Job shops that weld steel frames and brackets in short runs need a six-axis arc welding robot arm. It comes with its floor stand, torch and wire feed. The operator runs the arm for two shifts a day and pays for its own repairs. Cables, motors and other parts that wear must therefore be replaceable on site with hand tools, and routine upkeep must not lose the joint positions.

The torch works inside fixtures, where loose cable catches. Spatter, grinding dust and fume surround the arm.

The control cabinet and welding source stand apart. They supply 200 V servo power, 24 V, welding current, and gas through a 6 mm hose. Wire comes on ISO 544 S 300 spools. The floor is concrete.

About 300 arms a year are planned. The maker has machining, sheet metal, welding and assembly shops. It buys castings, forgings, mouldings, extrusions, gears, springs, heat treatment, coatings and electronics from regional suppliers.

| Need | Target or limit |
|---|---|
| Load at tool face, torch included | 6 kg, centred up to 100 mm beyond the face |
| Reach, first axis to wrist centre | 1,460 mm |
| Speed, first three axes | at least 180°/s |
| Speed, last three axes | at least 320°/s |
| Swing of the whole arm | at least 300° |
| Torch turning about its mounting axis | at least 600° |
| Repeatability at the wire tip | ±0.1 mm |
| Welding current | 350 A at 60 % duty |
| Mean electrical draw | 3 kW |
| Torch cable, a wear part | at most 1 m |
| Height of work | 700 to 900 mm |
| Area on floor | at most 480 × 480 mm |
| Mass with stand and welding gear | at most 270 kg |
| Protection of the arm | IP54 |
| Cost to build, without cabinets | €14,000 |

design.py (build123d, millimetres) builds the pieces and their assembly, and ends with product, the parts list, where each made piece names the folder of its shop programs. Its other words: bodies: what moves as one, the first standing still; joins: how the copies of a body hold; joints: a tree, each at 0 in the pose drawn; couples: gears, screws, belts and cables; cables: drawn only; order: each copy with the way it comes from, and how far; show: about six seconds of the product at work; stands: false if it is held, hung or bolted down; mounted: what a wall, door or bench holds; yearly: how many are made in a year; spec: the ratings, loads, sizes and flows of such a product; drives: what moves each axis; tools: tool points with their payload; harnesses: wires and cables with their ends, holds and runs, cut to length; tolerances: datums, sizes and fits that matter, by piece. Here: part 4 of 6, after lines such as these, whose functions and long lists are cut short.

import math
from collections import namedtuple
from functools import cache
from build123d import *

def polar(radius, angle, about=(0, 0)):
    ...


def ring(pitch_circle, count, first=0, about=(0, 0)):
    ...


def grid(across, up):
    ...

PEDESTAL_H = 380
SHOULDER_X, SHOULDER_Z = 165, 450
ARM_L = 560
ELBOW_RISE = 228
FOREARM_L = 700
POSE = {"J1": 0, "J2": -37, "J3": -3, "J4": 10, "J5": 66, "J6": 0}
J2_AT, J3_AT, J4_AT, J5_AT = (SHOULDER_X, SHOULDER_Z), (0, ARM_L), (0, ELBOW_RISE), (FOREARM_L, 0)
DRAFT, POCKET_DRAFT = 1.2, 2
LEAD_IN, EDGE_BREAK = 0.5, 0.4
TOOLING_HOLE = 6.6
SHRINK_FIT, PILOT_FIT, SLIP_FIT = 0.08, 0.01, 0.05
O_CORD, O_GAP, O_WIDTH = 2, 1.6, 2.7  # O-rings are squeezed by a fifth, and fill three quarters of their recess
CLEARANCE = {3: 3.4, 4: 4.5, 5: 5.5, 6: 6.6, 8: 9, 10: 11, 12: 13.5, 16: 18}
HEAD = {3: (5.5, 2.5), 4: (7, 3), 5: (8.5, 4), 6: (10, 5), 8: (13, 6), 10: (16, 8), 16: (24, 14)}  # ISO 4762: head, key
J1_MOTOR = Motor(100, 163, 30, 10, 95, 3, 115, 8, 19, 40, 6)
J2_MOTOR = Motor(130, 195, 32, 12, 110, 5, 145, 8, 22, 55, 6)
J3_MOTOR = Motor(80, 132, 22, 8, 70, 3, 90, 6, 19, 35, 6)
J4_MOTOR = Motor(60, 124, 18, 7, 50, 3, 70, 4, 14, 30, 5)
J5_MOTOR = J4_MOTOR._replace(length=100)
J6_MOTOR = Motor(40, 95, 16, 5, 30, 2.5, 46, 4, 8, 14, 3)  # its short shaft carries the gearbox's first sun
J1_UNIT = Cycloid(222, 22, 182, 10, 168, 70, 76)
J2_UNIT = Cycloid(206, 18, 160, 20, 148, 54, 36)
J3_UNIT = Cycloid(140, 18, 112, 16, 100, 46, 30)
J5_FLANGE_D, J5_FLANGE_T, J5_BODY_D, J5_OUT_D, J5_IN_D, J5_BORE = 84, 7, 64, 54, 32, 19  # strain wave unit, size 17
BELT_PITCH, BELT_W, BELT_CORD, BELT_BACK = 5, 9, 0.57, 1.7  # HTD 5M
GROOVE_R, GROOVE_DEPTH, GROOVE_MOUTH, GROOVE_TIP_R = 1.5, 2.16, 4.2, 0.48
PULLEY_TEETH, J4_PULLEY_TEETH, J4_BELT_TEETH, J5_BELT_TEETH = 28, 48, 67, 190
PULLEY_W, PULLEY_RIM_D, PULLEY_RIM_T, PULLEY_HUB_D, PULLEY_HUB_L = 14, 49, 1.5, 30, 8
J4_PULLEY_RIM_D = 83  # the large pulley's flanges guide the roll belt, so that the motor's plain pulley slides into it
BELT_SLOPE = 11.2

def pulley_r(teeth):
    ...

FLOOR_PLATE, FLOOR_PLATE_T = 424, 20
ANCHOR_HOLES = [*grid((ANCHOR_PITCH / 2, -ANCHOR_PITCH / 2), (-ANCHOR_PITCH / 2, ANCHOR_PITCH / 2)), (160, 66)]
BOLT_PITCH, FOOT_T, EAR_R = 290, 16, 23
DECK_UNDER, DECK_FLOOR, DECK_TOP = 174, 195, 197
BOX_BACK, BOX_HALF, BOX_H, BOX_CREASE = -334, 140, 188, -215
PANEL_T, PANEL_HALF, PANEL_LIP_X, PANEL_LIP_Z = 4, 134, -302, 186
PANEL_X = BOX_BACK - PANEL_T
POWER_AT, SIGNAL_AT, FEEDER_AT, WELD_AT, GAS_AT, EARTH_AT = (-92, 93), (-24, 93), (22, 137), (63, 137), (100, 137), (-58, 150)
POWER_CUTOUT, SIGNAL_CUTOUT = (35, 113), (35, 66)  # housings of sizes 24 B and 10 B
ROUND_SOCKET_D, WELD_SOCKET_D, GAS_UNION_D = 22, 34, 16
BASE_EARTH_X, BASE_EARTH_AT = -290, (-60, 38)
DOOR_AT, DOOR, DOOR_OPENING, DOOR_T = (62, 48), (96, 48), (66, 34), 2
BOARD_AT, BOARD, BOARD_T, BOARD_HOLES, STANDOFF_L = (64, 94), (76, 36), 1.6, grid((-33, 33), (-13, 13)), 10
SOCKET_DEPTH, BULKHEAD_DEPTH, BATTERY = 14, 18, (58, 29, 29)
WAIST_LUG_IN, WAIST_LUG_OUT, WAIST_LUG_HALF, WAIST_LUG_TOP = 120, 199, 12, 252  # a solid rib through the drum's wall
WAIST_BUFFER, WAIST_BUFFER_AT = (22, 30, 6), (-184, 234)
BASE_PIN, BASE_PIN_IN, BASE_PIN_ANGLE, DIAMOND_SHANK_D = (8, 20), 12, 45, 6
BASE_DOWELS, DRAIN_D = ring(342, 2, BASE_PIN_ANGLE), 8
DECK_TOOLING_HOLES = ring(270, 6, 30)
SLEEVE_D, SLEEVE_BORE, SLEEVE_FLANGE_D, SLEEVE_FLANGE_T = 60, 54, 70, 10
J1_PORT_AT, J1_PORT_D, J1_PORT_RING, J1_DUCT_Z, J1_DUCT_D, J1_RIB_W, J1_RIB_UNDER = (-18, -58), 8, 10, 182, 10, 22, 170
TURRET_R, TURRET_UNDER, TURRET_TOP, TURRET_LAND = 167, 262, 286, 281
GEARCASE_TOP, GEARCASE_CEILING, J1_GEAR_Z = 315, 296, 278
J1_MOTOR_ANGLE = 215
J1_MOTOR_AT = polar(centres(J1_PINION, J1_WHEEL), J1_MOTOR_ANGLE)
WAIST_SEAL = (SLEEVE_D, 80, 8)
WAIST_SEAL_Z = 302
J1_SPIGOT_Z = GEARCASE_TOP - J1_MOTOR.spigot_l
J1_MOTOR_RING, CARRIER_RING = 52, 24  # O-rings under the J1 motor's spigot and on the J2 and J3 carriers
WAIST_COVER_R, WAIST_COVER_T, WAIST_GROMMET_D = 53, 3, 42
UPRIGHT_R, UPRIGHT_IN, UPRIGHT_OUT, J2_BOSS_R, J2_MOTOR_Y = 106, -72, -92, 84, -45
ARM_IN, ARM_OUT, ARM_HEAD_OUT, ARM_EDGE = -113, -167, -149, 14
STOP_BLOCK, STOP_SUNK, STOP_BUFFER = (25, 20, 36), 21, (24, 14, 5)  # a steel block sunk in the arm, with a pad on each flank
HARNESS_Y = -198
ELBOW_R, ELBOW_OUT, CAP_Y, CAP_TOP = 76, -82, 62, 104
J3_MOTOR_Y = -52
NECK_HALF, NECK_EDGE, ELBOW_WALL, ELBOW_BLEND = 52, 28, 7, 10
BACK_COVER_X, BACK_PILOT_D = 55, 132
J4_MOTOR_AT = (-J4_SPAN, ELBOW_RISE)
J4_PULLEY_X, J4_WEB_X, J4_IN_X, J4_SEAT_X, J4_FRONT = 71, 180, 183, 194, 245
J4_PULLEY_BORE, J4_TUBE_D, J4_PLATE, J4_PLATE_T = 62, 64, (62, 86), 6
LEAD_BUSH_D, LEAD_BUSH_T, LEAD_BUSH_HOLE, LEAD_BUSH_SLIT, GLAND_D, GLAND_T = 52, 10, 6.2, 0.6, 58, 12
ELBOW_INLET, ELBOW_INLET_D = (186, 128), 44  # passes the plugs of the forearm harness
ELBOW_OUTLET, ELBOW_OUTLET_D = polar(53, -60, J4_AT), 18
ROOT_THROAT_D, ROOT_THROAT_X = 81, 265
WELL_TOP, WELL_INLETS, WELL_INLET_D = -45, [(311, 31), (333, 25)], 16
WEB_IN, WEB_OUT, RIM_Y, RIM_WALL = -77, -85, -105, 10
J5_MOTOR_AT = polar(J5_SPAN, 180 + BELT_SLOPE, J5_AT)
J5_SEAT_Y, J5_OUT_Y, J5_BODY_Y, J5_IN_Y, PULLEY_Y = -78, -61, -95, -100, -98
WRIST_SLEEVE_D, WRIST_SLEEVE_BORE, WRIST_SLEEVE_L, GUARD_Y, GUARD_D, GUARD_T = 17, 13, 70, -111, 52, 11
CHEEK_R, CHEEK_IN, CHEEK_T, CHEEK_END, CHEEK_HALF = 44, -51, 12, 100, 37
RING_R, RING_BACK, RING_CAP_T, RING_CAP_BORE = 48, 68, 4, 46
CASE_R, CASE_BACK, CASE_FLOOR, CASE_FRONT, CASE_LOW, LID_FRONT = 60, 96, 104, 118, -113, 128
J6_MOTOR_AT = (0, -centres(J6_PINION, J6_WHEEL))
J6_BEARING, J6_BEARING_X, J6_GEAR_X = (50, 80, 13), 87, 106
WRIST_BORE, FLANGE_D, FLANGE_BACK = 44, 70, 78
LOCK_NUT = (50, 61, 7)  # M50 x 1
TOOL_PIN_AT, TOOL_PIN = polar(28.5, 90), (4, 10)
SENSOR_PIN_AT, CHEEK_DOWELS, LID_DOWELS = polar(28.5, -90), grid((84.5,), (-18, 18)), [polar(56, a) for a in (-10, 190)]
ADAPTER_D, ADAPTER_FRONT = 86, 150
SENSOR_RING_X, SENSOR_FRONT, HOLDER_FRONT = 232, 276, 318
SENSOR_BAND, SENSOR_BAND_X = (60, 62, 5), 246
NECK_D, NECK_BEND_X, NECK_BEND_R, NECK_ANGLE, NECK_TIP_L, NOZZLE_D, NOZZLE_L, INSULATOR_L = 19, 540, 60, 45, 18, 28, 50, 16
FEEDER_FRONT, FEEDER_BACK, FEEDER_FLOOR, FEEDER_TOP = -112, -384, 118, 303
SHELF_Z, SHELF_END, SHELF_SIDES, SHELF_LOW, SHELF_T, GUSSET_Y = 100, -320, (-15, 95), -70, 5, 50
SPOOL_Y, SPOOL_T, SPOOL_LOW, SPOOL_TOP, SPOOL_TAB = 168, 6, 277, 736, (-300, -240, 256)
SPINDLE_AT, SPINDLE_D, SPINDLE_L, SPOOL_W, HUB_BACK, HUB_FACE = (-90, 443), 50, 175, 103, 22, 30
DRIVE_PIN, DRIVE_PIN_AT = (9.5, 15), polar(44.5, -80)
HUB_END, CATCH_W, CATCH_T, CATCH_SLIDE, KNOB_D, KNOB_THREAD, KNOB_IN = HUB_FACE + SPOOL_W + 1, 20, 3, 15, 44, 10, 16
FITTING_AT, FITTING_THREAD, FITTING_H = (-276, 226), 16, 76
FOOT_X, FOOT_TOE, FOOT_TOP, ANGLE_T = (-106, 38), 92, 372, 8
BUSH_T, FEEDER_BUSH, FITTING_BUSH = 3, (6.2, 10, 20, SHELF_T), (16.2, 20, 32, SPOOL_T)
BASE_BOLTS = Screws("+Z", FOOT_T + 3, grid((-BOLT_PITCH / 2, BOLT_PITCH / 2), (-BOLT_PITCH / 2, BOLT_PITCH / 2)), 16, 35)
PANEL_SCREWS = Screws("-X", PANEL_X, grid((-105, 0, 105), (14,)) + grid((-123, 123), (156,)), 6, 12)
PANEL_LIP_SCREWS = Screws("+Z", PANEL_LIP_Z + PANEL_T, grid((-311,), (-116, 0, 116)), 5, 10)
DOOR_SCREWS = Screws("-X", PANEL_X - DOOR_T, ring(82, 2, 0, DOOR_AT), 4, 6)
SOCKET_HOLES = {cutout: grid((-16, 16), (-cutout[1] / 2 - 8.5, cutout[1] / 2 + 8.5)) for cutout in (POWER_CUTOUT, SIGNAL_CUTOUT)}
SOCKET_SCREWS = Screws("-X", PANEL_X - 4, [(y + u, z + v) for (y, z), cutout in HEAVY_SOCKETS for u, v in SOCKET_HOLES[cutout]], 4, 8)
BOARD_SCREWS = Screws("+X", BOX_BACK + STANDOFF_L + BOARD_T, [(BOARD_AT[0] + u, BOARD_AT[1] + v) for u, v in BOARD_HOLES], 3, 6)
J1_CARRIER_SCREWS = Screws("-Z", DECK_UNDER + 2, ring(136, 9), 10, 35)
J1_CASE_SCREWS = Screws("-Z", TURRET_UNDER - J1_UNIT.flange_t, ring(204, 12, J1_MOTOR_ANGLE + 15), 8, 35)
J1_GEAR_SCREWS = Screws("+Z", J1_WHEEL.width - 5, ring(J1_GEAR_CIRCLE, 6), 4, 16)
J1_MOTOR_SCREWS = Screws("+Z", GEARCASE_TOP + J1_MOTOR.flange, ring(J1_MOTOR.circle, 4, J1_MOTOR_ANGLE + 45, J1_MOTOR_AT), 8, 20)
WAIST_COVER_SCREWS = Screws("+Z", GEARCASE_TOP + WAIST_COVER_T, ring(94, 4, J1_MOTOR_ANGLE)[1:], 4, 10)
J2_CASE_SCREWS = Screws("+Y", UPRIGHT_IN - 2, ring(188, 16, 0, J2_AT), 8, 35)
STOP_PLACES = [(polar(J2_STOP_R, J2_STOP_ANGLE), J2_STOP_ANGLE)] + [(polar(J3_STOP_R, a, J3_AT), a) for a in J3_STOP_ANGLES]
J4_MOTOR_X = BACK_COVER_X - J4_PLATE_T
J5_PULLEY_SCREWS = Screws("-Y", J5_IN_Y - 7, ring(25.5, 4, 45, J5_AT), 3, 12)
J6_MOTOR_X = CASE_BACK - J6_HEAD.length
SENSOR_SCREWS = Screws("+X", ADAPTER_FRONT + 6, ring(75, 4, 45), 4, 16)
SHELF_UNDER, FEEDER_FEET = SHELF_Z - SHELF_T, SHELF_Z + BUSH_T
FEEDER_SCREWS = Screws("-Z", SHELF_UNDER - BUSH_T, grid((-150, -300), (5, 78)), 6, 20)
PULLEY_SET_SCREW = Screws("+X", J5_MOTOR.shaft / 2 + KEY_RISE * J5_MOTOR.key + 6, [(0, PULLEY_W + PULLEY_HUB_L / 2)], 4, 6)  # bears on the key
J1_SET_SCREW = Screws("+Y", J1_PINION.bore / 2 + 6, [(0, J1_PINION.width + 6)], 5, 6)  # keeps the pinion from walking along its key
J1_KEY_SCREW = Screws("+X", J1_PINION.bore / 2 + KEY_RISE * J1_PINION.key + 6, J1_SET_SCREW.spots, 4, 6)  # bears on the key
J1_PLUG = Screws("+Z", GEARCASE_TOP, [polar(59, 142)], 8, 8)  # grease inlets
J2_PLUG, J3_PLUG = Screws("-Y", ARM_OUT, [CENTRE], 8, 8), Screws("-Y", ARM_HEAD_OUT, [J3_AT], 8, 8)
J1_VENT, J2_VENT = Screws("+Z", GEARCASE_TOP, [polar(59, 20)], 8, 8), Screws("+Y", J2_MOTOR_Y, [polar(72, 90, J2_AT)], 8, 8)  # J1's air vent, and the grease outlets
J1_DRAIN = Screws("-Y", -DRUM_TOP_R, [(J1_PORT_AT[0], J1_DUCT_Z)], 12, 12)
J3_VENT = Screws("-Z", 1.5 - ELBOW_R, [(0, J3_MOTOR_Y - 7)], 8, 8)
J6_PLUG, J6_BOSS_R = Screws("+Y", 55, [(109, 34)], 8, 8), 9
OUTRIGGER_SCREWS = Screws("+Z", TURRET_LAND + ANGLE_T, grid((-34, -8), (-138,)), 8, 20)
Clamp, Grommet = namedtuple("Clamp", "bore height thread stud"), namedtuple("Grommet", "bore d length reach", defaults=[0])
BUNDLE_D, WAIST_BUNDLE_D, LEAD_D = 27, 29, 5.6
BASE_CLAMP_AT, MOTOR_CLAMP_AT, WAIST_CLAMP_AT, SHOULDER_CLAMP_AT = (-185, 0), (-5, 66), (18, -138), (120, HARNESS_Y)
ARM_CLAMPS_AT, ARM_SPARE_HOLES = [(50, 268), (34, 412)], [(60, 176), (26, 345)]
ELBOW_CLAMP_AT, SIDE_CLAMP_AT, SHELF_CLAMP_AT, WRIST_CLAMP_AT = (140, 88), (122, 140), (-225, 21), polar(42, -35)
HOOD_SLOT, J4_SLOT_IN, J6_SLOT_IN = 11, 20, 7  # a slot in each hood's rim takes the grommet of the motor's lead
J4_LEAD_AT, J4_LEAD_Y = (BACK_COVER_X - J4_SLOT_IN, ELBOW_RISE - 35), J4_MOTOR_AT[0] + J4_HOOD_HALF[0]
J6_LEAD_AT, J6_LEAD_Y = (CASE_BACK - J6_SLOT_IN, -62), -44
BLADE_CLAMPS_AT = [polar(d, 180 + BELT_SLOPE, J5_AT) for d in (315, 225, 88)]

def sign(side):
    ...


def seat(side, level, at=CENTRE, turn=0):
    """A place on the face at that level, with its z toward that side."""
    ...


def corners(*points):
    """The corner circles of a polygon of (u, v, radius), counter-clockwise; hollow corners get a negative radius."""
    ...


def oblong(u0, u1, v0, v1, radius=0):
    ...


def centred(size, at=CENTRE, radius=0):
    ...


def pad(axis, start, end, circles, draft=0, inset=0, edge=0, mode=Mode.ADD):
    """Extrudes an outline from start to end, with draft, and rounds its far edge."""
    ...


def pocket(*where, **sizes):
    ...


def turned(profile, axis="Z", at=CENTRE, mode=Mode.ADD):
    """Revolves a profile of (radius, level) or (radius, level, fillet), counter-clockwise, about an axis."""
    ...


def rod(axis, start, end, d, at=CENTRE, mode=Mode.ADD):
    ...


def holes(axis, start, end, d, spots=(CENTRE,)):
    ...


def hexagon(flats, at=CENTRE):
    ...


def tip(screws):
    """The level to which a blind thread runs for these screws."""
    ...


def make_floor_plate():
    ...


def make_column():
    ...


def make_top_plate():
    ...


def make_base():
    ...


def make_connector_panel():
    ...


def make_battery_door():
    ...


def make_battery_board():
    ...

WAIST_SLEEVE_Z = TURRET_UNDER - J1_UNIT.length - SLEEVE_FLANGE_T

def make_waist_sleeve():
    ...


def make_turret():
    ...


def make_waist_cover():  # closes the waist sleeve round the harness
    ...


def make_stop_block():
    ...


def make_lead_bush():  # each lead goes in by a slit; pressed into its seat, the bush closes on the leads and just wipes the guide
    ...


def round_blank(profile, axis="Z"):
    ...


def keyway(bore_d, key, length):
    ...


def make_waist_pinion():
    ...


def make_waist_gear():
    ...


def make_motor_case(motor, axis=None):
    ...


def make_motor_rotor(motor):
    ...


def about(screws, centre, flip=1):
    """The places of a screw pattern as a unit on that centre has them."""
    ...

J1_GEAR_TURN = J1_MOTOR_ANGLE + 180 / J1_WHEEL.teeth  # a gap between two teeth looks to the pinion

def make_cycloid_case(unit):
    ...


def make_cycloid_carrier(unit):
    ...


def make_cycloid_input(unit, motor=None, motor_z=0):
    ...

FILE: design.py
def pulley_teeth(teeth, width, rim_d=PULLEY_RIM_D):
    """HTD 5M teeth: each groove opens outward, over a radius on both tips."""
    tips, roots = pulley_r(teeth) - GROOVE_TIP_R, pulley_r(teeth) - GROOVE_DEPTH + GROOVE_R
    mouth, circles = math.degrees(GROOVE_MOUTH / 2 / tips), []
    for k in range(teeth):
        angle = 360 * k / teeth
        circles += [(*polar(tips, angle - mouth), GROOVE_TIP_R), (*polar(roots, angle), -GROOVE_R), (*polar(tips, angle + mouth), GROOVE_TIP_R)]
    pad("Z", 0, width, circles)
    if rim_d:
        for start in (0, width - PULLEY_RIM_T):
            rod("Z", start, start + PULLEY_RIM_T, rim_d)


def make_motor_pulley(rim_d):
    with BuildPart() as pulley:
        pulley_teeth(PULLEY_TEETH, PULLEY_W, rim_d)
        rod("Z", PULLEY_W, PULLEY_W + PULLEY_HUB_L, PULLEY_HUB_D)
        holes("Z", 0, PULLEY_W + PULLEY_HUB_L, J5_MOTOR.shaft + 0.02)
        keyway(J5_MOTOR.shaft, J5_MOTOR.key, PULLEY_W + PULLEY_HUB_L)
        holes("X", 0, PULLEY_HUB_D / 2, PULLEY_SET_SCREW.thread, PULLEY_SET_SCREW.spots)
    return pulley.part


def make_wrist_pulley():
    with BuildPart() as pulley:
        pulley_teeth(PULLEY_TEETH, PULLEY_W)
        holes("Z", 0, PULLEY_W, J5_BORE)
        holes("Z", 0, PULLEY_Y - J5_IN_Y, J5_IN_D)
        holes("Z", PULLEY_Y - J5_PULLEY_SCREWS.level, PULLEY_W, J5_IN_D + 1)
        holes("Z", 0, PULLEY_W, CLEARANCE[3], about(J5_PULLEY_SCREWS, J5_AT))
    return pulley.part


def make_roll_pulley():
    with BuildPart() as pulley:
        pulley_teeth(J4_PULLEY_TEETH, PULLEY_W, J4_PULLEY_RIM_D)
        holes("Z", 0, PULLEY_W, J4_PULLEY_BORE)
    return pulley.part


def make_belt(span, driven_teeth):  # its teeth are left off
    with BuildPart() as belt:
        wheels = [(0, 0, pulley_r(PULLEY_TEETH)), (span, 0, pulley_r(driven_teeth))]
        pad("Z", 0, BELT_W, wheels, inset=-BELT_BACK)
        pocket("Z", 0, BELT_W, wheels)
    return belt.part


# ================================================================ bought bearings, seals and fasteners
def make_ring(bore_d, d, width):
    with BuildPart() as part:
        with BuildSketch():
            Circle(d / 2)
            Circle(bore_d / 2, mode=Mode.SUBTRACT)
        extrude(amount=width)
    return part.part


def make_bearing_ring(size, outer):
    bore_d, d, width = size
    return make_ring((bore_d + d) / 2, d, width) if outer else make_ring(bore_d, (bore_d + d) / 2, width)


def make_ball_bearing_ring(size, outer):
    bore_d, d, width = size
    with BuildPart() as race:
        add(make_bearing_ring(size, outer))
        with Locations((0, 0, width / 2)):
            Torus((bore_d + d) / 4, (d - bore_d) / 8, mode=Mode.SUBTRACT if outer else Mode.ADD)
    return race.part


@cache
def make_screw(thread, length, button=False):
    head_d, key = HEAD[thread]
    with BuildPart() as screw:
        r, high = thread / 2, 0.55 * thread if button else thread
        head = [(0.875 * thread, 0), (0.875 * thread, 1), (0.62 * thread, 0.8 * high), (0.4 * thread, high)] if button else [(head_d / 2, 0), (head_d / 2, 0.9 * high), (head_d / 2 - 0.1 * high, high)]
        turned([(0, -length), (r - 0.4, -length), (r, 0.4 - length), (r, 0), *head, (0, high)])
        pocket("Z", high, 0.45 * high, hexagon(key - button))
    return screw.part


@cache
def make_set_screw(thread, length):
    with BuildPart() as screw:
        r = thread / 2
        turned([(0, -length), (r - 0.5, -length), (r, 0.5 - length), (r, 0), (0, 0)])
        pocket("Z", 0, -0.4 * length, hexagon(r))
    return screw.part


def set_screw(frame, screws):
    return frame * seat(screws.side, screws.level, *screws.spots) * make_set_screw(screws.thread, screws.length)


def make_o_ring(bore_d):
    with BuildPart() as seal:
        Torus((bore_d + O_CORD) / 2, O_CORD / 2)
    return seal.part


def screwed(frame, screws, button=False):
    return [frame * seat(screws.side, screws.level, at) * make_screw(screws.thread, screws.length, button) for at in screws.spots]


def make_anchor():  # the part in the floor is left off
    with BuildPart() as anchor:
        rod("Z", -FLOOR_PLATE_T, 17, 16)
        rod("Z", 0, 3, 36)
        pad("Z", 3, 15, hexagon(24))
    return anchor.part


def make_lock_nut():
    with BuildPart() as nut:
        add(make_ring(*LOCK_NUT))
        with PolarLocations(LOCK_NUT[1] / 2, 4):
            Box(4, 6, 3 * LOCK_NUT[2], mode=Mode.SUBTRACT)
    return nut.part


@cache
def make_pin(d, length):
    with BuildPart() as pin:
        rod("Z", 0, length, d)
        chamfer(pin.edges().filter_by(GeomType.CIRCLE), 0.3)
    return pin.part


def make_diamond_pin():
    """Its head sits on the plate and is relieved along x, the line to the round dowel."""
    d, length = BASE_PIN
    with BuildPart() as pin:
        rod("Z", 0, BASE_PIN_IN, DIAMOND_SHANK_D)
        rod("Z", BASE_PIN_IN, length, d)
        ends = pin.edges().filter_by(GeomType.CIRCLE).sort_by(Axis.Z)
        chamfer([ends[0], ends[-1]], 0.3)
        for s in (-1, 1):
            pocket("Z", BASE_PIN_IN, length, [(s * x * d, y * d, 0) for x, y in ((0.12, -0.5), (1, -0.5), (1, 0.5), (0.12, 0.5), (0.4, 0))])
    return pin.part


def dowelled(frame, side, level, spots, d, length):
    """Dowels that start at a level and point to that side."""
    return [frame * seat(side, level, at) * make_pin(d, length) for at in spots]


def make_standoff():
    with BuildPart() as standoff:
        pad("Z", 0, STANDOFF_L, hexagon(5.5))
        rod("Z", -PANEL_T, 0, 3)
        holes("Z", STANDOFF_L, 3, 3)
    return standoff.part


def make_buffer(size):
    with BuildPart() as buffer:
        pad("Z", 0, size[2], centred(size, radius=2), edge=1)
    return buffer.part


def make_insulating_bush(bore_d, neck, shoulder, sheet):
    with BuildPart() as bush:
        rod("Z", 0, BUSH_T, shoulder)
        rod("Z", 0.2 - sheet / 2, 0, neck)
        holes("Z", -sheet, BUSH_T, bore_d)
    return bush.part


def make_grommet(grommet):
    with BuildPart() as part:
        bore_r, r = grommet.bore / 2, grommet.d / 2 + 0.1
        turned([(bore_r, -grommet.length), (r, -grommet.length), (r, 0), (r + 2, 0), (r + 2, 2, 1), (bore_r, 2)])
    return part.part


def make_hood_grommet(grommet):
    with BuildPart() as part:
        for start, end, r in ((0, -grommet.length, HOOD_SLOT / 2 + 0.1), (0, 1.5, HOOD_SLOT / 2 + 2)):
            pad("Z", start, end, corners((-r, -r, r - 0.5), (grommet.reach, -r, 0), (grommet.reach, r, 0), (-r, r, r - 0.5)))
        holes("Z", 1.5, -grommet.length, grommet.bore)
    return part.part


@cache
def make_clamp(clamp):
    """A rubber-lined two-screw cable clamp on a hexagon pillar; the bundle runs along x."""
    wall = clamp.thread / 2
    with BuildPart() as part:
        pad("Z", 0, clamp.height, hexagon(1.6 * clamp.thread))
        rod("Z", -clamp.stud, 0, clamp.thread)
        rod("X", -clamp.thread, clamp.thread, clamp.bore + 2 * wall, (0, clamp.height))
        if clamp.thread > 4:
            ears = ring(clamp.bore + 18, 2, 90)
            pad("Z", clamp.height - 4, clamp.height + 4, [(*at, 6) for at in ears])
            for at in ears:
                pad("Z", clamp.height + 4, clamp.height + 8, hexagon(8, at))
        holes("X", -20, 20, clamp.bore, [(0, clamp.height)])
    return part.part


# ================================================================ bought electrics; a panel part seats on z = 0 and looks to +z
def make_heavy_socket(cutout):
    wide, long = cutout
    with BuildPart() as socket:
        pad("Z", 0, 4, centred((wide + 8, long + 27), radius=4))
        pad("Z", 4, 28, centred((wide + 8, long + 7), radius=5))
        pocket("Z", 28, 14, centred((wide + 1, long), radius=3))
        pad("Z", 0, -SOCKET_DEPTH, centred((wide - 1, long - 1), radius=3))
        for v in (-20, 20):
            rod("X", -25, 25, 6, (v, 10))
        holes("Z", 0, 4, CLEARANCE[4], SOCKET_HOLES[cutout])
    return socket.part


def make_bulkhead(d, out, bore_d):
    with BuildPart() as part:
        pad("Z", 0, 6, hexagon(d + 5))
        rod("Z", -BULKHEAD_DEPTH, out, d)
        holes("Z", out, 8, d - 5)
        if bore_d:
            holes("Z", out, -BULKHEAD_DEPTH, bore_d)
    return part.part


def make_welding_socket():
    with BuildPart() as socket:
        add(make_bulkhead(WELD_SOCKET_D, 28, 0))
        rod("Z", 8, 24, 13)
    return socket.part


def make_nut(thread, flats, high):
    with BuildPart() as nut:
        pad("Z", 0, high, hexagon(flats))
        holes("Z", 0, high, thread)
    return nut.part


def make_battery():
    with BuildPart() as pack:
        pad("Z", 0, BATTERY[2], centred(BATTERY[:2], radius=3), edge=2)
    return pack.part


PLUG_RISE, PLUG_REACH = 34, 52


def make_motor_plug(d):
    """An angled circular plug; its cable leaves along +x."""
    with BuildPart() as plug:
        turned([(0, 0), (d / 2 + 2, 0), (d / 2 + 2, 16), (d / 2, 16), (d / 2, PLUG_RISE + d / 2, d / 3), (0, PLUG_RISE + d / 2)])
        turned([(0, 0), (d / 2 - 2, 0), (d / 2 - 2, 34), (d / 2, 34), (d / 2, PLUG_REACH, 3), (0, PLUG_REACH)], "X", (0, PLUG_RISE))
        rod("Z", -8, 0, d - 8)
    return plug.part


# Sockets of the two exposed motors, in the motor's frame: side, level, place, the plug's turn, and its diameter.
J1_SOCKETS = [(("-Y", -J1_MOTOR.square / 2, (14, -44), 180), 30), (("+X", J1_MOTOR.square / 2, (-24, -110), -90), 26)]
J2_SOCKETS = [(("-Y", -J2_MOTOR.square / 2, (8, -112), 180), 30), (("-Y", -J2_MOTOR.square / 2, (-24, -146), 180), 26)]
# The covered motors have a header each for power and encoder. Plugs: along the row, across it, and how deep they go in.
ENCODER_PLUG = "DF11 2x4"
PLUG_SIZES = {"Mega-Fit 2x2": (12.7, 13, 11), "Mini-Fit 2x3": (13.8, 9.6, 9), "Micro-Fit 2x3": (9.9, 6.9, 6), "Micro-Fit 2x1": (6.9, 3.9, 6), ENCODER_PLUG: (10, 5, 4.5)}
HEADERS = {
    "J3": {name: (kind, ("+X", J3_MOTOR.square / 2, (0, z))) for name, kind, z in (("power", "Mega-Fit 2x2", -48), ("brake", "Micro-Fit 2x1", -68), ("encoder", ENCODER_PLUG, -86))},
    "J4": {"power": ("Mini-Fit 2x3", ("+Z", -85, (J4_MOTOR.square / 2 + 6, -8), 90)), "encoder": (ENCODER_PLUG, ("+Z", -92, (J4_MOTOR.square / 2 + 3.6, 9), 90))},
    "J5": {name: (kind, ("-Z", -J5_MOTOR.length - 4, (u, -11))) for name, kind, u in (("power", "Micro-Fit 2x3", -9), ("encoder", ENCODER_PLUG, 9))},  # they face the root cover
    "J6": {"power": ("Micro-Fit 2x3", ("+Z", -50, (J6_MOTOR.square / 2 + 6, -14.5))), "encoder": (ENCODER_PLUG, ("+Z", -50, (J6_MOTOR.square / 2 + 3.6, -4.2), 90))},
}


SEAM, MOTOR_SEAM, TIE_SCREW_ANGLE, ENCODER_BOX = 0.8, 0.56, 32, (44, 30)


def make_exposed_motor_case(motor, sockets):
    with BuildPart() as case:
        add(make_motor_case(motor))
        half, back = motor.square / 2, motor.cap - motor.length
        for level in (-2 * motor.flange, round(MOTOR_SEAM * back)):  # seams of the end shield and the brake housing
            with BuildSketch(Plane.XY.offset(level)):
                Rectangle(motor.square + 2, motor.square + 2)
                Rectangle(motor.square - 2 * SEAM, motor.square - 2 * SEAM, mode=Mode.SUBTRACT)
            extrude(amount=SEAM, mode=Mode.SUBTRACT)
        for at in (p for first in (-TIE_SCREW_ANGLE, TIE_SCREW_ANGLE) for p in ring(motor.square + 8, 4, first)):
            rod("Z", back, back - 3, HEAD[3][0], at)
            pocket("Z", back - 3, back - 1, hexagon(HEAD[3][1], at))
        if motor == J2_MOTOR:  # the encoder's terminal box
            pad("Z", back, 4 - motor.length, centred(ENCODER_BOX, (0, -half), 5), edge=3)
        for (side, level, at, _), d in sockets:
            holes(side[-1], level, level - sign(side) * 9, d - 8, [at])
    return case.part


# ================================================================ bought welding gear
SENSOR_PLUG, SENSOR_PLUG_L = Pos(194, 0, -30) * Rot(0, 108, 0), 56
SENSOR_BAND_PLACE = seat("+X", SENSOR_BAND_X)


def make_collision_sensor():
    with BuildPart() as sensor:
        x = ADAPTER_FRONT
        nose = [(28, SENSOR_RING_X), (31.5, SENSOR_RING_X), (31.5, SENSOR_RING_X + 10), (30, SENSOR_RING_X + 10), (30, SENSOR_FRONT - 18, 6), (21, SENSOR_FRONT)]
        passage = [(11, SENSOR_FRONT), (11, SENSOR_FRONT - 16), (2, SENSOR_FRONT - 16), (2, x + 20), (15, x + 20)]
        turned([(15, x), (ADAPTER_D / 2, x), (ADAPTER_D / 2, x + 6), (33, x + 6), (33, x + 24, 6), (28, x + 36, 6), *nose, *passage], "X")
        pad("Y", -12, 12, corners((SENSOR_RING_X - 36, 20, 2), (SENSOR_RING_X + 8, 46, 6), (SENSOR_RING_X + 32, 20, 2)), edge=2)
        turned([(15, x - 3), ((WRIST_BORE - SLIP_FIT) / 2, x - 3, LEAD_IN), ((WRIST_BORE - SLIP_FIT) / 2, x), (15, x)], "X")
        holes("X", x, x + 6, CLEARANCE[4], SENSOR_SCREWS.spots)
        holes("X", x, x + 5, TOOL_PIN[0] + SLIP_FIT, [SENSOR_PIN_AT])
        tail = SENSOR_PLUG_L / 2
        add(SENSOR_PLUG * round_blank([(0, -tail), (6.5, -tail), (6.5, tail - 16, 1), (5, tail - 16), (5, tail - 6, 1), (3.5, tail - 6), (3, tail), (0, tail)]))
        add(SENSOR_BAND_PLACE * make_ring(*SENSOR_BAND), mode=Mode.SUBTRACT)
    return sensor.part


SWIVEL_BACK, SWIVEL_R = 56, 20
SIGNAL_SOCKET, STEM_SIGNAL_AT, FEEDER_SIGNAL_AT, FEEDER_SIGNAL_X = (5.5, 5.5), (-16, 0), polar(29, 130, J4_AT), FEEDER_FRONT + 14  # M5, two pins, for the stop loop
TORCH_PLUG_D, TORCH_PLUG_L, TORCH_PLUG_THREAD, TORCH_PLUG_IN = 24, 5, 18, 11  # it passes the cable guide
TORCH_GROMMET = Grommet(2 * SWIVEL_R - 0.7, RING_CAP_BORE, 10)


def make_power_swivel():
    with BuildPart() as stem:
        socket = [(2, SWIVEL_BACK + TORCH_PLUG_IN + 1), (TORCH_PLUG_THREAD / 2, SWIVEL_BACK + TORCH_PLUG_IN + 1), (TORCH_PLUG_THREAD / 2, SWIVEL_BACK)]
        turned([*socket, (SWIVEL_R, SWIVEL_BACK, 0.8), (SWIVEL_R, RING_BACK + 6), (15, RING_BACK + 10), (15, ADAPTER_FRONT + 20), (2, ADAPTER_FRONT + 20)], "X")
        holes("X", SWIVEL_BACK, SWIVEL_BACK + SIGNAL_SOCKET[1], SIGNAL_SOCKET[0], [STEM_SIGNAL_AT])
    return stem.part


def make_torch_cable_plug():
    with BuildPart() as plug:
        r, body = TORCH_PLUG_THREAD / 2, TORCH_PLUG_D / 2
        turned([(3, -TORCH_PLUG_IN), (r, -TORCH_PLUG_IN), (r, 0), (body, 0), (body, TORCH_PLUG_L, 1), (3, TORCH_PLUG_L)])
    return plug.part


def make_torch_holder():
    with BuildPart() as holder:
        turned([(2, SENSOR_FRONT - 15), (11, SENSOR_FRONT - 15), (11, SENSOR_FRONT), (20, SENSOR_FRONT), (21, HOLDER_FRONT - 8, 3), (15, HOLDER_FRONT + 6), (NECK_D / 2, HOLDER_FRONT + 6), (NECK_D / 2, SENSOR_FRONT + 10), (2, SENSOR_FRONT + 10)], "X")
        pad("Z", -14, -33, oblong(SENSOR_FRONT + 4, HOLDER_FRONT - 6, -13, 13, 4), edge=3)
        for x in (SENSOR_FRONT + 13, HOLDER_FRONT - 15):
            rod("Y", 0, 17, 8.5, (x, -24))
    return holder.part


NECK_BEND_END = polar(NECK_BEND_R, 90 - NECK_ANGLE, (NECK_BEND_X, -NECK_BEND_R))
NECK_END = polar(NECK_TIP_L, -NECK_ANGLE, NECK_BEND_END)
NOZZLE_SEAT = [(9, INSULATOR_L + 10), (12, INSULATOR_L + 10), (12, INSULATOR_L)]
NOZZLE_PLACE = Pos(NECK_END[0], 0, NECK_END[1]) * Rot(0, 90 + NECK_ANGLE, 0)


def make_torch_neck():
    with BuildPart() as neck:
        with BuildLine(Plane.XZ):
            Line((SENSOR_FRONT + 10, 0), (NECK_BEND_X, 0))
            RadiusArc((NECK_BEND_X, 0), NECK_BEND_END, NECK_BEND_R)
            Line(NECK_BEND_END, NECK_END)
        with BuildSketch(Plane.YZ.offset(SENSOR_FRONT + 10)):
            Circle(NECK_D / 2)
            Circle(2, mode=Mode.SUBTRACT)
        sweep()
        add(NOZZLE_PLACE * round_blank([(2, 0), (9, 0), (9, 14), (4, 20), (4, NOZZLE_L - 6), (2.5, NOZZLE_L - 1), (0.7, NOZZLE_L - 1), (0.7, 20), (2, 18)]))
    return neck.part


def make_gas_nozzle():
    with BuildPart() as nozzle:
        r = NOZZLE_D / 2
        turned([*NOZZLE_SEAT, (r, INSULATOR_L), (r, NOZZLE_L - 14), (r - 3, NOZZLE_L), (9, NOZZLE_L)])
    return nozzle.part


def make_nozzle_insulator():
    with BuildPart() as insulator:
        r = NOZZLE_D / 2 + 2
        turned([(9, 0), (r, 0, 1), (r, INSULATOR_L, 1), *NOZZLE_SEAT[::-1]])
    return insulator.part


FEEDER_SECTION = [(-50, FEEDER_FLOOR, 4), (118, FEEDER_FLOOR, 4), (86, 290, 5), (68, FEEDER_TOP, 5), (-30, FEEDER_TOP, 5), (-50, 282, 5)]
FEEDER_SEAM_Y, FEEDER_WALL, FEEDER_NOSE = 40, 2, FEEDER_FRONT + 90
FEEDER_ROLLS = grid((-225, -270), (ELBOW_RISE - 16, ELBOW_RISE + 16))
FEEDER_HINGES, FEEDER_HINGE_AT = (-160, -336), (110, 127)
FEEDER_PORTS, FEEDER_PORT_X, FEEDER_INLET_X = [(-24, 150), (10, 150), (44, 150)], FEEDER_BACK - 24, FEEDER_BACK - 22


def feeder_shell():
    with BuildPart() as shell:
        pad("X", FEEDER_FRONT, FEEDER_BACK, corners(*FEEDER_SECTION))
        fillet(shell.edges().group_by(Axis.X)[0] + shell.edges().group_by(Axis.X)[-1], 3)
        pocket("X", FEEDER_FRONT - FEEDER_WALL, FEEDER_BACK + FEEDER_WALL, corners(*FEEDER_SECTION), inset=FEEDER_WALL)
    return shell.part


FEEDER_DOOR = corners((108, FEEDER_FLOOR + 3, 0), (140, FEEDER_FLOOR + 3, 0), (140, 320, 0), (FEEDER_SEAM_Y, 320, 0), (FEEDER_SEAM_Y, 262, 4), (80, 246, 10))


def make_feeder_chassis():
    with BuildPart() as chassis:
        add(feeder_shell())
        pocket("X", FEEDER_FRONT + 1, FEEDER_BACK - 1, FEEDER_DOOR)
        for y in {at[1] for at in FEEDER_SCREWS.spots}:
            pad("Z", FEEDER_FEET, FEEDER_FLOOR + 1, oblong(FEEDER_BACK + 40, FEEDER_FRONT - 14, y - 11, y + 11, 3))
        holes("Z", FEEDER_FEET, tip(FEEDER_SCREWS), 6, FEEDER_SCREWS.spots)
        turned([(3, FEEDER_FRONT - 70), (12, FEEDER_FRONT - 70), (12, FEEDER_FRONT - 1), (36, FEEDER_FRONT - 1), (36, FEEDER_SIGNAL_X, 3), (24, FEEDER_SIGNAL_X), (24, FEEDER_FRONT + 50, 2), (21, FEEDER_FRONT + 50), (21, FEEDER_NOSE), (3, FEEDER_NOSE)], "X", J4_AT)
        holes("X", FEEDER_NOSE, FEEDER_NOSE - TORCH_PLUG_IN - 1, TORCH_PLUG_THREAD, [J4_AT])
        holes("X", FEEDER_SIGNAL_X, FEEDER_SIGNAL_X - SIGNAL_SOCKET[1], SIGNAL_SOCKET[0], [FEEDER_SIGNAL_AT])
        rod("Y", 20, 30, 14, (FEEDER_FRONT + 36, ELBOW_RISE))
        turned([(2, FEEDER_INLET_X), (9, FEEDER_INLET_X), (9, FEEDER_BACK + 85), (2, FEEDER_BACK + 85)], "X", J4_AT)
        holes("X", FEEDER_FRONT, FEEDER_BACK, 4, [J4_AT])
        pad("Y", -20, -8, oblong(-315, -180, FEEDER_FLOOR + 1, 270, 6))  # feed plate with its four rolls
        for at in FEEDER_ROLLS:
            rod("Y", -8, 6, 30, at)
        rod("X", -320, -170, 62, (22, FEEDER_FLOOR + 42))  # feed motor
        for at, d in zip(FEEDER_PORTS, (ROUND_SOCKET_D, WELD_SOCKET_D, GAS_UNION_D)):
            rod("X", FEEDER_BACK + 30, FEEDER_PORT_X, d, at)
        for x in FEEDER_HINGES:  # hinge pins of the door
            rod("X", x - 16, x + 16, 3, FEEDER_HINGE_AT)
            for end in (-13, 13):
                pad("X", x + end - 3, x + end + 3, oblong(102, FEEDER_HINGE_AT[0] + 3, FEEDER_FLOOR + 1, FEEDER_HINGE_AT[1] + 3, 1))
        for at in grid((-22, 84), (146,)) + [(74, 212)]:
            rod("X", FEEDER_FRONT, FEEDER_FRONT + 3, 8, at)
    return chassis.part


LATCH_PLACE = Pos(-258, 106, 182) * Rot(10.5 - 90, 0, 0)


def make_feeder_latch():
    with BuildPart() as latch:
        pad("Z", 0, 2, centred((30, 52), radius=3), edge=1)
        pad("Z", 0, -8, centred((24, 46)))
        pad("Z", -2, -4, centred((28, 46)))
        pocket("Z", 2, -5, centred((18, 18), (0, 10), 2))
    return latch.part


def make_feeder_door():
    with BuildPart() as door:
        add(feeder_shell())
        pad("X", FEEDER_FRONT + 1, FEEDER_BACK - 1, FEEDER_DOOR, mode=Mode.INTERSECT)
        for x in FEEDER_HINGES:
            rod("X", x - 10, x + 10, 11, FEEDER_HINGE_AT)
        holes("X", FEEDER_HINGES[0] + 10, FEEDER_HINGES[1] - 10, 3, [FEEDER_HINGE_AT])
        add(LATCH_PLACE * make_feeder_latch(), mode=Mode.SUBTRACT)
        with Locations(LATCH_PLACE):
            Box(24, 46, 20, mode=Mode.SUBTRACT)
    return door.part


HUB_JOURNAL = [(11, HUB_BACK), (11, 100), (15, 100), (15, 110), (0, 110)]  # with the nut that sets the brake


def make_spindle():
    with BuildPart() as spindle:
        turned([(0, -SPOOL_T - 16), (8, -SPOOL_T - 16), (8, 0), (40, 0), (40, 10, 1), (33, 10), (33, HUB_BACK, 2), *HUB_JOURNAL])
    return spindle.part


def make_spool_hub():
    with BuildPart() as hub:
        r = SPINDLE_D / 2
        pad("Z", HUB_BACK, HUB_FACE, [(0, 0, r + 5), (*DRIVE_PIN_AT, 9)], edge=1)
        pad("Z", HUB_FACE, HUB_FACE + DRIVE_PIN[1], [(*DRIVE_PIN_AT, DRIVE_PIN[0] / 2)], edge=2)
        pad("Z", HUB_FACE, HUB_END, [(0, 0, r)], edge=2)
        turned([(0, HUB_BACK), *HUB_JOURNAL], mode=Mode.SUBTRACT)
        holes("Z", HUB_END, HUB_END - KNOB_IN - 3, KNOB_THREAD)
    return hub.part


def make_spool_catch():
    """Slid in, it lies within the hub, and a spool goes on over it and the knob. Slid out and clamped by the knob, it keeps the spool on."""
    with BuildPart() as catch:
        with BuildSketch(Plane.XY.offset(HUB_END)):
            with Locations((0, -CATCH_SLIDE)):
                SlotOverall(SPINDLE_D - 1, CATCH_W, 90)
            with Locations((0, -CATCH_SLIDE / 2)):
                SlotCenterToCenter(CATCH_SLIDE, CLEARANCE[KNOB_THREAD], 90, mode=Mode.SUBTRACT)
        extrude(amount=CATCH_T)
    return catch.part


def make_spool_knob():
    with BuildPart() as knob:
        neck, r = HUB_END + CATCH_T, KNOB_D / 2
        turned([(0, neck), (13, neck), (13, neck + 12, 3), (r, neck + 18, 2), (r, SPINDLE_L, 3), (0, SPINDLE_L)])
        holes("Z", neck, SPINDLE_L, 14, ring(KNOB_D + 7, 6))
        rod("Z", neck, HUB_END - KNOB_IN, KNOB_THREAD)
    return knob.part


def make_conduit_fitting():
    with BuildPart() as fitting:
        turned([(3, -32), (FITTING_THREAD / 2, -32), (FITTING_THREAD / 2, 0), (11, 0), (11, 46), (14, 46), (14, 56), (11, 58), (11, 62), (14, 64), (14, FITTING_H, 2), (3, FITTING_H)])
        pad("Z", 0, 10, hexagon(25))
        holes("Z", 0, 10, 6)
    return fitting.part


BASE = Pos(0, 0, PEDESTAL_H) * Rot(0, 0, 180)
TURRET = BASE * Rot(0, 0, POSE["J1"])
ARM = TURRET * Pos(SHOULDER_X, 0, SHOULDER_Z) * Rot(0, POSE["J2"], 0)
ELBOW = ARM * Pos(0, 0, ARM_L) * Rot(0, POSE["J3"], 0)

FOREARM = ELBOW * Pos(0, 0, ELBOW_RISE) * Rot(POSE["J4"], 0, 0)
WRIST = FOREARM * Pos(FOREARM_L, 0, 0) * Rot(0, POSE["J5"], 0)
TOOL = WRIST * Rot(POSE["J6"], 0, 0)

J1_PLACE = TURRET * seat("-Z", TURRET_UNDER)
J1_MOTOR_PLACE = TURRET * seat("-Z", GEARCASE_TOP, J1_MOTOR_AT, 180 - J1_MOTOR_ANGLE)
J2_PLACE, J2_MOTOR_PLACE = TURRET * seat("-Y", UPRIGHT_OUT, J2_AT), TURRET * seat("-Y", J2_MOTOR_Y, J2_AT)
J3_PLACE, J3_MOTOR_PLACE = ELBOW * seat("-Y", ELBOW_OUT), ELBOW * seat("-Y", J3_MOTOR_Y)
J4_PLACE, J4_MOTOR_PLACE = ELBOW * Pos(0, 0, ELBOW_RISE), ELBOW * seat("+X", J4_MOTOR_X, J4_MOTOR_AT, -90)
J5_PLACE, J5_MOTOR_PLACE = FOREARM * Pos(FOREARM_L, 0, 0), FOREARM * seat("-Y", WEB_OUT + 1, J5_MOTOR_AT)
J6_HEAD_PLACE, J6_MOTOR_PLACE = WRIST * seat("+X", CASE_BACK, J6_MOTOR_AT, 90), WRIST * seat("+X", J6_MOTOR_X, J6_MOTOR_AT, 180)
BOARD_PLACE = BASE * seat("+X", BOX_BACK + STANDOFF_L, BOARD_AT)
SPINDLE_PLACE = TURRET * seat("+Y", SPOOL_Y + SPOOL_T, SPINDLE_AT)
FLOOR = BASE * Pos(0, 0, -PEDESTAL_H)
PULLEY_PLACES = [FOREARM * seat("+Y", PULLEY_Y - PULLEY_W, J5_MOTOR_AT), J4_MOTOR_PLACE * seat("-Z", J4_PULLEY_X + PULLEY_W - J4_MOTOR_X)]
J1_GEAR_PLACE = TURRET * seat("+Z", J1_GEAR_Z, turn=J1_GEAR_TURN)
J1_PINION_PLACE = J1_MOTOR_PLACE * seat("-Z", GEARCASE_TOP - J1_GEAR_Z + 1)
STOP_FRAMES = [ARM * seat("+Y", ARM_IN - STOP_SUNK, at, -angle) for at, angle in STOP_PLACES]
STOP_BUFFER_SEATS = [seat(side, sign(side) * STOP_BLOCK[1] / 2, (0, STOP_BLOCK[2] - STOP_BUFFER[1] / 2)) for side in ("+Y", "-Y")]
WAIST_BUFFER_SEATS = [
    Pos(0, sign(side) * WAIST_LUG_HALF, BOX_H) * Rot(sign(side) * DRAFT, 0, 0) * seat(side, 0, (WAIST_BUFFER_AT[0], WAIST_BUFFER_AT[1] - BOX_H)) for side in ("+Y", "-Y")
]
J6_PINION_PLACE = J6_HEAD_PLACE * seat("+Z", J6_GEAR_X - CASE_BACK - 0.5)
EARTH_PLACES = [BASE * seat("+X", BOX_BACK, EARTH_AT), BASE * seat("-X", BASE_EARTH_X, BASE_EARTH_AT)]
TORCH_PLUG_PLACES = [ELBOW * seat("+X", FEEDER_NOSE, J4_AT), WRIST * seat("-X", SWIVEL_BACK)]
LEAD_BUSH_PLACES = [J4_PLACE * seat("-X", BACK_COVER_X, turn=180), FOREARM * seat("+X", ROOT_THROAT_X - LEAD_BUSH_T)]
GREASE_PLUGS = [(TURRET, J1_PLUG), (ARM, J2_PLUG), (ARM, J3_PLUG), (WRIST, J6_PLUG), (TURRET, J1_VENT), (TURRET, J2_VENT), (ELBOW, J3_VENT)]
# Each O-ring's bore, and the face that presses it. Covers, lids and the panel are bedded in flange sealant, which is not drawn
O_RINGS = {
    "J1 carrier": (SLEEVE_FLANGE_D, BASE * seat("+Z", TURRET_UNDER - J1_UNIT.length)),
    "J1 port": (J1_PORT_RING, BASE * seat("+Z", TURRET_UNDER - J1_UNIT.length, J1_PORT_AT)),
    "J1 case": (J1_UNIT.body, J1_PLACE),
    "J1 motor": (J1_MOTOR_RING, TURRET * seat("+Z", J1_SPIGOT_Z, J1_MOTOR_AT)),
    "J2 carrier": (CARRIER_RING, ARM * seat("+Y", UPRIGHT_OUT - J2_UNIT.length)),
    "J2 case": (J2_UNIT.body, J2_PLACE),
    "J2 motor": (J2_MOTOR.spigot, TURRET * seat("+Y", J2_MOTOR_Y, J2_AT)),
    "J3 carrier": (CARRIER_RING, ARM * seat("+Y", ELBOW_OUT - J3_UNIT.length, J3_AT)),
    "J3 case": (J3_UNIT.body, J3_PLACE),
    "J3 motor": (J3_MOTOR.spigot, ELBOW * seat("+Y", J3_MOTOR_Y)),
}
CLAMPS = {
    "base": ("Base cable clamp-1", Clamp(WAIST_BUNDLE_D, 70, 8, 8), BASE * seat("+Z", 8, BASE_CLAMP_AT)),
    "motors": ("Motor cable clamp-1", Clamp(11, 65, 8, 8), TURRET * seat("+Z", GEARCASE_TOP, MOTOR_CLAMP_AT, 90)),
    "waist": ("Waist cable clamp-1", Clamp(BUNDLE_D, 83, 8, ANGLE_T), TURRET * seat("+Z", OUTRIGGER_SCREWS.level, WAIST_CLAMP_AT, -70)),
    "shoulder": ("Shoulder cable clamp-1", Clamp(BUNDLE_D, 68, 8, ANGLE_T), TURRET * seat("+Z", OUTRIGGER_SCREWS.level, SHOULDER_CLAMP_AT)),
    "arm low": ("Arm cable clamp-1", Clamp(BUNDLE_D, ARM_OUT - HARNESS_Y, 8, 10), ARM * seat("-Y", ARM_OUT, ARM_CLAMPS_AT[0], 98)),
    "arm high": ("Arm cable clamp-2", Clamp(BUNDLE_D, ARM_OUT - HARNESS_Y, 8, 10), ARM * seat("-Y", ARM_OUT, ARM_CLAMPS_AT[1], 94)),
    "elbow": ("Elbow cable clamp-1", Clamp(BUNDLE_D, -NECK_HALF - HARNESS_Y, 10, 15), ELBOW * seat("-Y", -NECK_HALF, ELBOW_CLAMP_AT, 42)),
    "side": ("Neck cable clamp-1", Clamp(24, 26, 8, 12), ELBOW * seat("-Y", -NECK_HALF, SIDE_CLAMP_AT, -6)),
    "shelf": ("Shelf cable clamp-1", Clamp(24, 45, 5, SHELF_T), ELBOW * seat("-Z", SHELF_UNDER, SHELF_CLAMP_AT)),
    "blade root": ("Forearm cable clamp-1", Clamp(LEAD_D, 7, 4, 6), FOREARM * seat("-Y", WEB_OUT, BLADE_CLAMPS_AT[0], BELT_SLOPE)),
    "blade": ("Forearm cable clamp-2", Clamp(LEAD_D, 7, 4, 6), FOREARM * seat("-Y", WEB_OUT, BLADE_CLAMPS_AT[1], BELT_SLOPE)),
    "blade end": ("Blade end cable clamp-1", Clamp(LEAD_D, 42, 4, 6), FOREARM * seat("-Y", WEB_OUT, BLADE_CLAMPS_AT[2], BELT_SLOPE)),
    "wrist": ("Wrist cable clamp-1", Clamp(LEAD_D, 16, 4, 6), WRIST * seat("+Y", CHEEK_IN, WRIST_CLAMP_AT, 35)),
}
GROMMETS = {
    "waist cover": ("Waist grommet-1", Grommet(WAIST_BUNDLE_D, WAIST_GROMMET_D, 14), TURRET * seat("+Z", WAIST_COVER_SCREWS.level)),
    "inlet": ("Inlet grommet-1", Grommet(13, ELBOW_INLET_D, ELBOW_WALL), ELBOW * seat("-Y", -NECK_HALF, ELBOW_INLET)),
    "outlet": ("Outlet grommet-1", Grommet(10.5, ELBOW_OUTLET_D, 32), ELBOW * seat("-X", BACK_COVER_X, ELBOW_OUTLET)),  # reaches past the belt
    "J5 well": ("Well grommet-1", Grommet(LEAD_D, WELL_INLET_D, 4), FOREARM * seat("-Z", WELL_TOP, WELL_INLETS[0])),
    "J6 well": ("Well grommet-2", Grommet(LEAD_D, WELL_INLET_D, 4), FOREARM * seat("-Z", WELL_TOP, WELL_INLETS[1])),
    "sleeve": ("Sleeve grommet-1", Grommet(LEAD_D, WRIST_SLEEVE_BORE, 4), WRIST * seat("+Y", CHEEK_IN + 2)),
}
HOOD_GROMMETS = {
    "roll hood": ("Roll hood grommet-1", Grommet(LEAD_D, HOOD_SLOT, 6, J4_SLOT_IN), ELBOW * seat("+Y", J4_LEAD_Y, J4_LEAD_AT)),
    "twist hood": ("Hood grommet-1", Grommet(LEAD_D, HOOD_SLOT, 6, J6_SLOT_IN), WRIST * seat("-Y", J6_LEAD_Y, J6_LEAD_AT)),
}


def o_ring_at(name):
    bore_d, place = O_RINGS[name]
    return place * Pos(0, 0, -O_GAP / 2) * make_o_ring(bore_d)


def clamp_at(name):
    _, clamp, place = CLAMPS[name]
    return place * make_clamp(clamp)


def grommet_at(name):
    _, grommet, place = (GROMMETS | HOOD_GROMMETS)[name]
    return place * (make_grommet(grommet) if name in GROMMETS else make_hood_grommet(grommet))


if __name__ == "__main__":
    anchor, washer, earth_washer, standoff = make_anchor(), make_ring(17, 30, 3), make_ring(4.3, 12, 1), make_standoff()
    stop_block, stop_buffer, waist_buffer = make_stop_block(), make_buffer(STOP_BUFFER), make_buffer(WAIST_BUFFER)
    power_plug, encoder_plug = make_motor_plug(30), make_motor_plug(26)
    lead_bush, deck_plug = make_lead_bush(), make_grommet(Grommet(0, TOOLING_HOLE, 8))
    feeder_bush, fitting_bush = make_insulating_bush(*FEEDER_BUSH), make_insulating_bush(*FITTING_BUSH)
    assembly = Compound(children=[
        FLOOR * make_floor_plate(),  # Floor plate-1
        FLOOR * Pos(0, 0, FLOOR_PLATE_T) * make_column(),  # Column-1
        BASE * make_top_plate(),  # Top plate-1
        BASE * seat("+Z", -BASE_PIN_IN, BASE_DOWELS[0]) * make_pin(*BASE_PIN),  # Base dowel-1
        BASE * seat("+Z", -BASE_PIN_IN, BASE_DOWELS[1], BASE_PIN_ANGLE) * make_diamond_pin(),  # Base diamond pin-1
        *[FLOOR * seat("+Z", FLOOR_PLATE_T, at) * anchor for at in ANCHOR_HOLES],  # Floor anchor
        BASE * make_base(),  # Base-1
        *[BASE * seat("+Z", DECK_TOP, at) * deck_plug for at in DECK_TOOLING_HOLES],  # Deck plug
        set_screw(BASE, J1_DRAIN),  # Grease drain plug-1
        *[BASE * seat("+Z", FOOT_T, at) * washer for at in BASE_BOLTS.spots],  # Base washer
        *screwed(BASE, BASE_BOLTS),  # Base bolt
        BASE * make_connector_panel(),  # Connector panel-1
        *screwed(BASE, PANEL_SCREWS),  # Panel screw
        *screwed(BASE, PANEL_LIP_SCREWS),  # Panel lip screw
        BASE * seat("-X", PANEL_X, POWER_AT) * make_heavy_socket(POWER_CUTOUT),  # Motor socket-1
        BASE * seat("-X", PANEL_X, SIGNAL_AT) * make_heavy_socket(SIGNAL_CUTOUT),  # Encoder socket-1
        *screwed(BASE, SOCKET_SCREWS),  # Socket screw
        BASE * seat("-X", PANEL_X, FEEDER_AT) * make_bulkhead(ROUND_SOCKET_D, 20, 0),  # Feeder socket-1
        BASE * seat("-X", PANEL_X, WELD_AT) * make_welding_socket(),  # Welding current socket-1
        BASE * seat("+X", BOX_BACK, FEEDER_AT) * make_nut(ROUND_SOCKET_D, 27, 5),  # Feeder socket nut-1
        BASE * seat("+X", BOX_BACK, WELD_AT) * make_nut(WELD_SOCKET_D, 40, 5),  # Welding current socket nut-1
        BASE * seat("-X", PANEL_X, GAS_AT) * make_bulkhead(GAS_UNION_D, 22, 5),  # Gas union-1
        BASE * seat("+X", BOX_BACK, GAS_AT) * make_nut(GAS_UNION_D, 21, 5),  # Gas union nut-1
        *[place * Pos(0, 0, 1) * make_screw(4, 6) for place in EARTH_PLACES],  # Earth screw
        *[place * earth_washer for place in EARTH_PLACES],  # Earth washer
        *[BASE * seat("+X", BOX_BACK, at) * standoff for at in BOARD_SCREWS.spots],  # Board standoff
        BOARD_PLACE * make_battery_board(),  # Battery board-1
        *screwed(BASE, BOARD_SCREWS),  # Board screw
        BASE * make_battery_door(),  # Battery door-1
        BASE * seat("+X", PANEL_X, DOOR_AT) * make_battery(),  # Encoder battery-1
        *screwed(BASE, DOOR_SCREWS),  # Door screw
        *[BASE * place * waist_buffer for place in WAIST_BUFFER_SEATS],  # Waist stop buffer
        BASE * Pos(0, 0, WAIST_SLEEVE_Z) * make_waist_sleeve(),  # Waist sleeve-1
        BASE * seat("-Z", TURRET_UNDER) * make_cycloid_carrier(J1_UNIT),  # J1 reducer carrier-1
        *screwed(BASE, J1_CARRIER_SCREWS),  # J1 carrier screw
        J1_PLACE * make_cycloid_case(J1_UNIT),  # J1 reducer case-1
        J1_PLACE * make_cycloid_input(J1_UNIT),  # J1 reducer input-1
        J1_GEAR_PLACE * make_waist_gear(),  # Waist gear-1
        *screwed(J1_GEAR_PLACE, J1_GEAR_SCREWS),  # Waist gear screw
        *screwed(TURRET, J1_CASE_SCREWS),  # J1 case screw
        TURRET * make_turret(),  # Turret-1
        TURRET * make_waist_cover(),  # Waist cover-1
        *screwed(TURRET, WAIST_COVER_SCREWS),  # Waist cover screw
        *[set_screw(frame, plug) for frame, plug in GREASE_PLUGS],  # Grease plug
        TURRET * Pos(0, 0, WAIST_SEAL_Z) * make_ring(*WAIST_SEAL),  # Waist seal-1
        J1_MOTOR_PLACE * make_exposed_motor_case(J1_MOTOR, J1_SOCKETS),  # J1 motor-1
        J1_MOTOR_PLACE * make_motor_rotor(J1_MOTOR),  # J1 rotor-1
        J1_PINION_PLACE * make_waist_pinion(),  # Waist pinion-1
        set_screw(J1_PINION_PLACE, J1_SET_SCREW),  # Waist set screw-1
        set_screw(J1_PINION_PLACE, J1_KEY_SCREW),  # Pinion set screw-1
        *screwed(TURRET, J1_MOTOR_SCREWS),  # J1 motor screw
        J2_PLACE * make_cycloid_case(J2_UNIT),  # J2 reducer case-1
        ARM * seat("-Y", UPRIGHT_OUT) * make_cycloid_carrier(J2_UNIT),  # J2 reducer carrier-1
        J2_PLACE * make_cycloid_input(J2_UNIT, J2_MOTOR, UPRIGHT_OUT - J2_MOTOR_Y),  # J2 reducer input-1
        *screwed(TURRET, J2_CASE_SCREWS),  # J2 case screw
        J2_MOTOR_PLACE * make_exposed_motor_case(J2_MOTOR, J2_SOCKETS),  # J2 motor-1
        J2_MOTOR_PLACE * make_motor_rotor(J2_MOTOR),  # J2 rotor-1
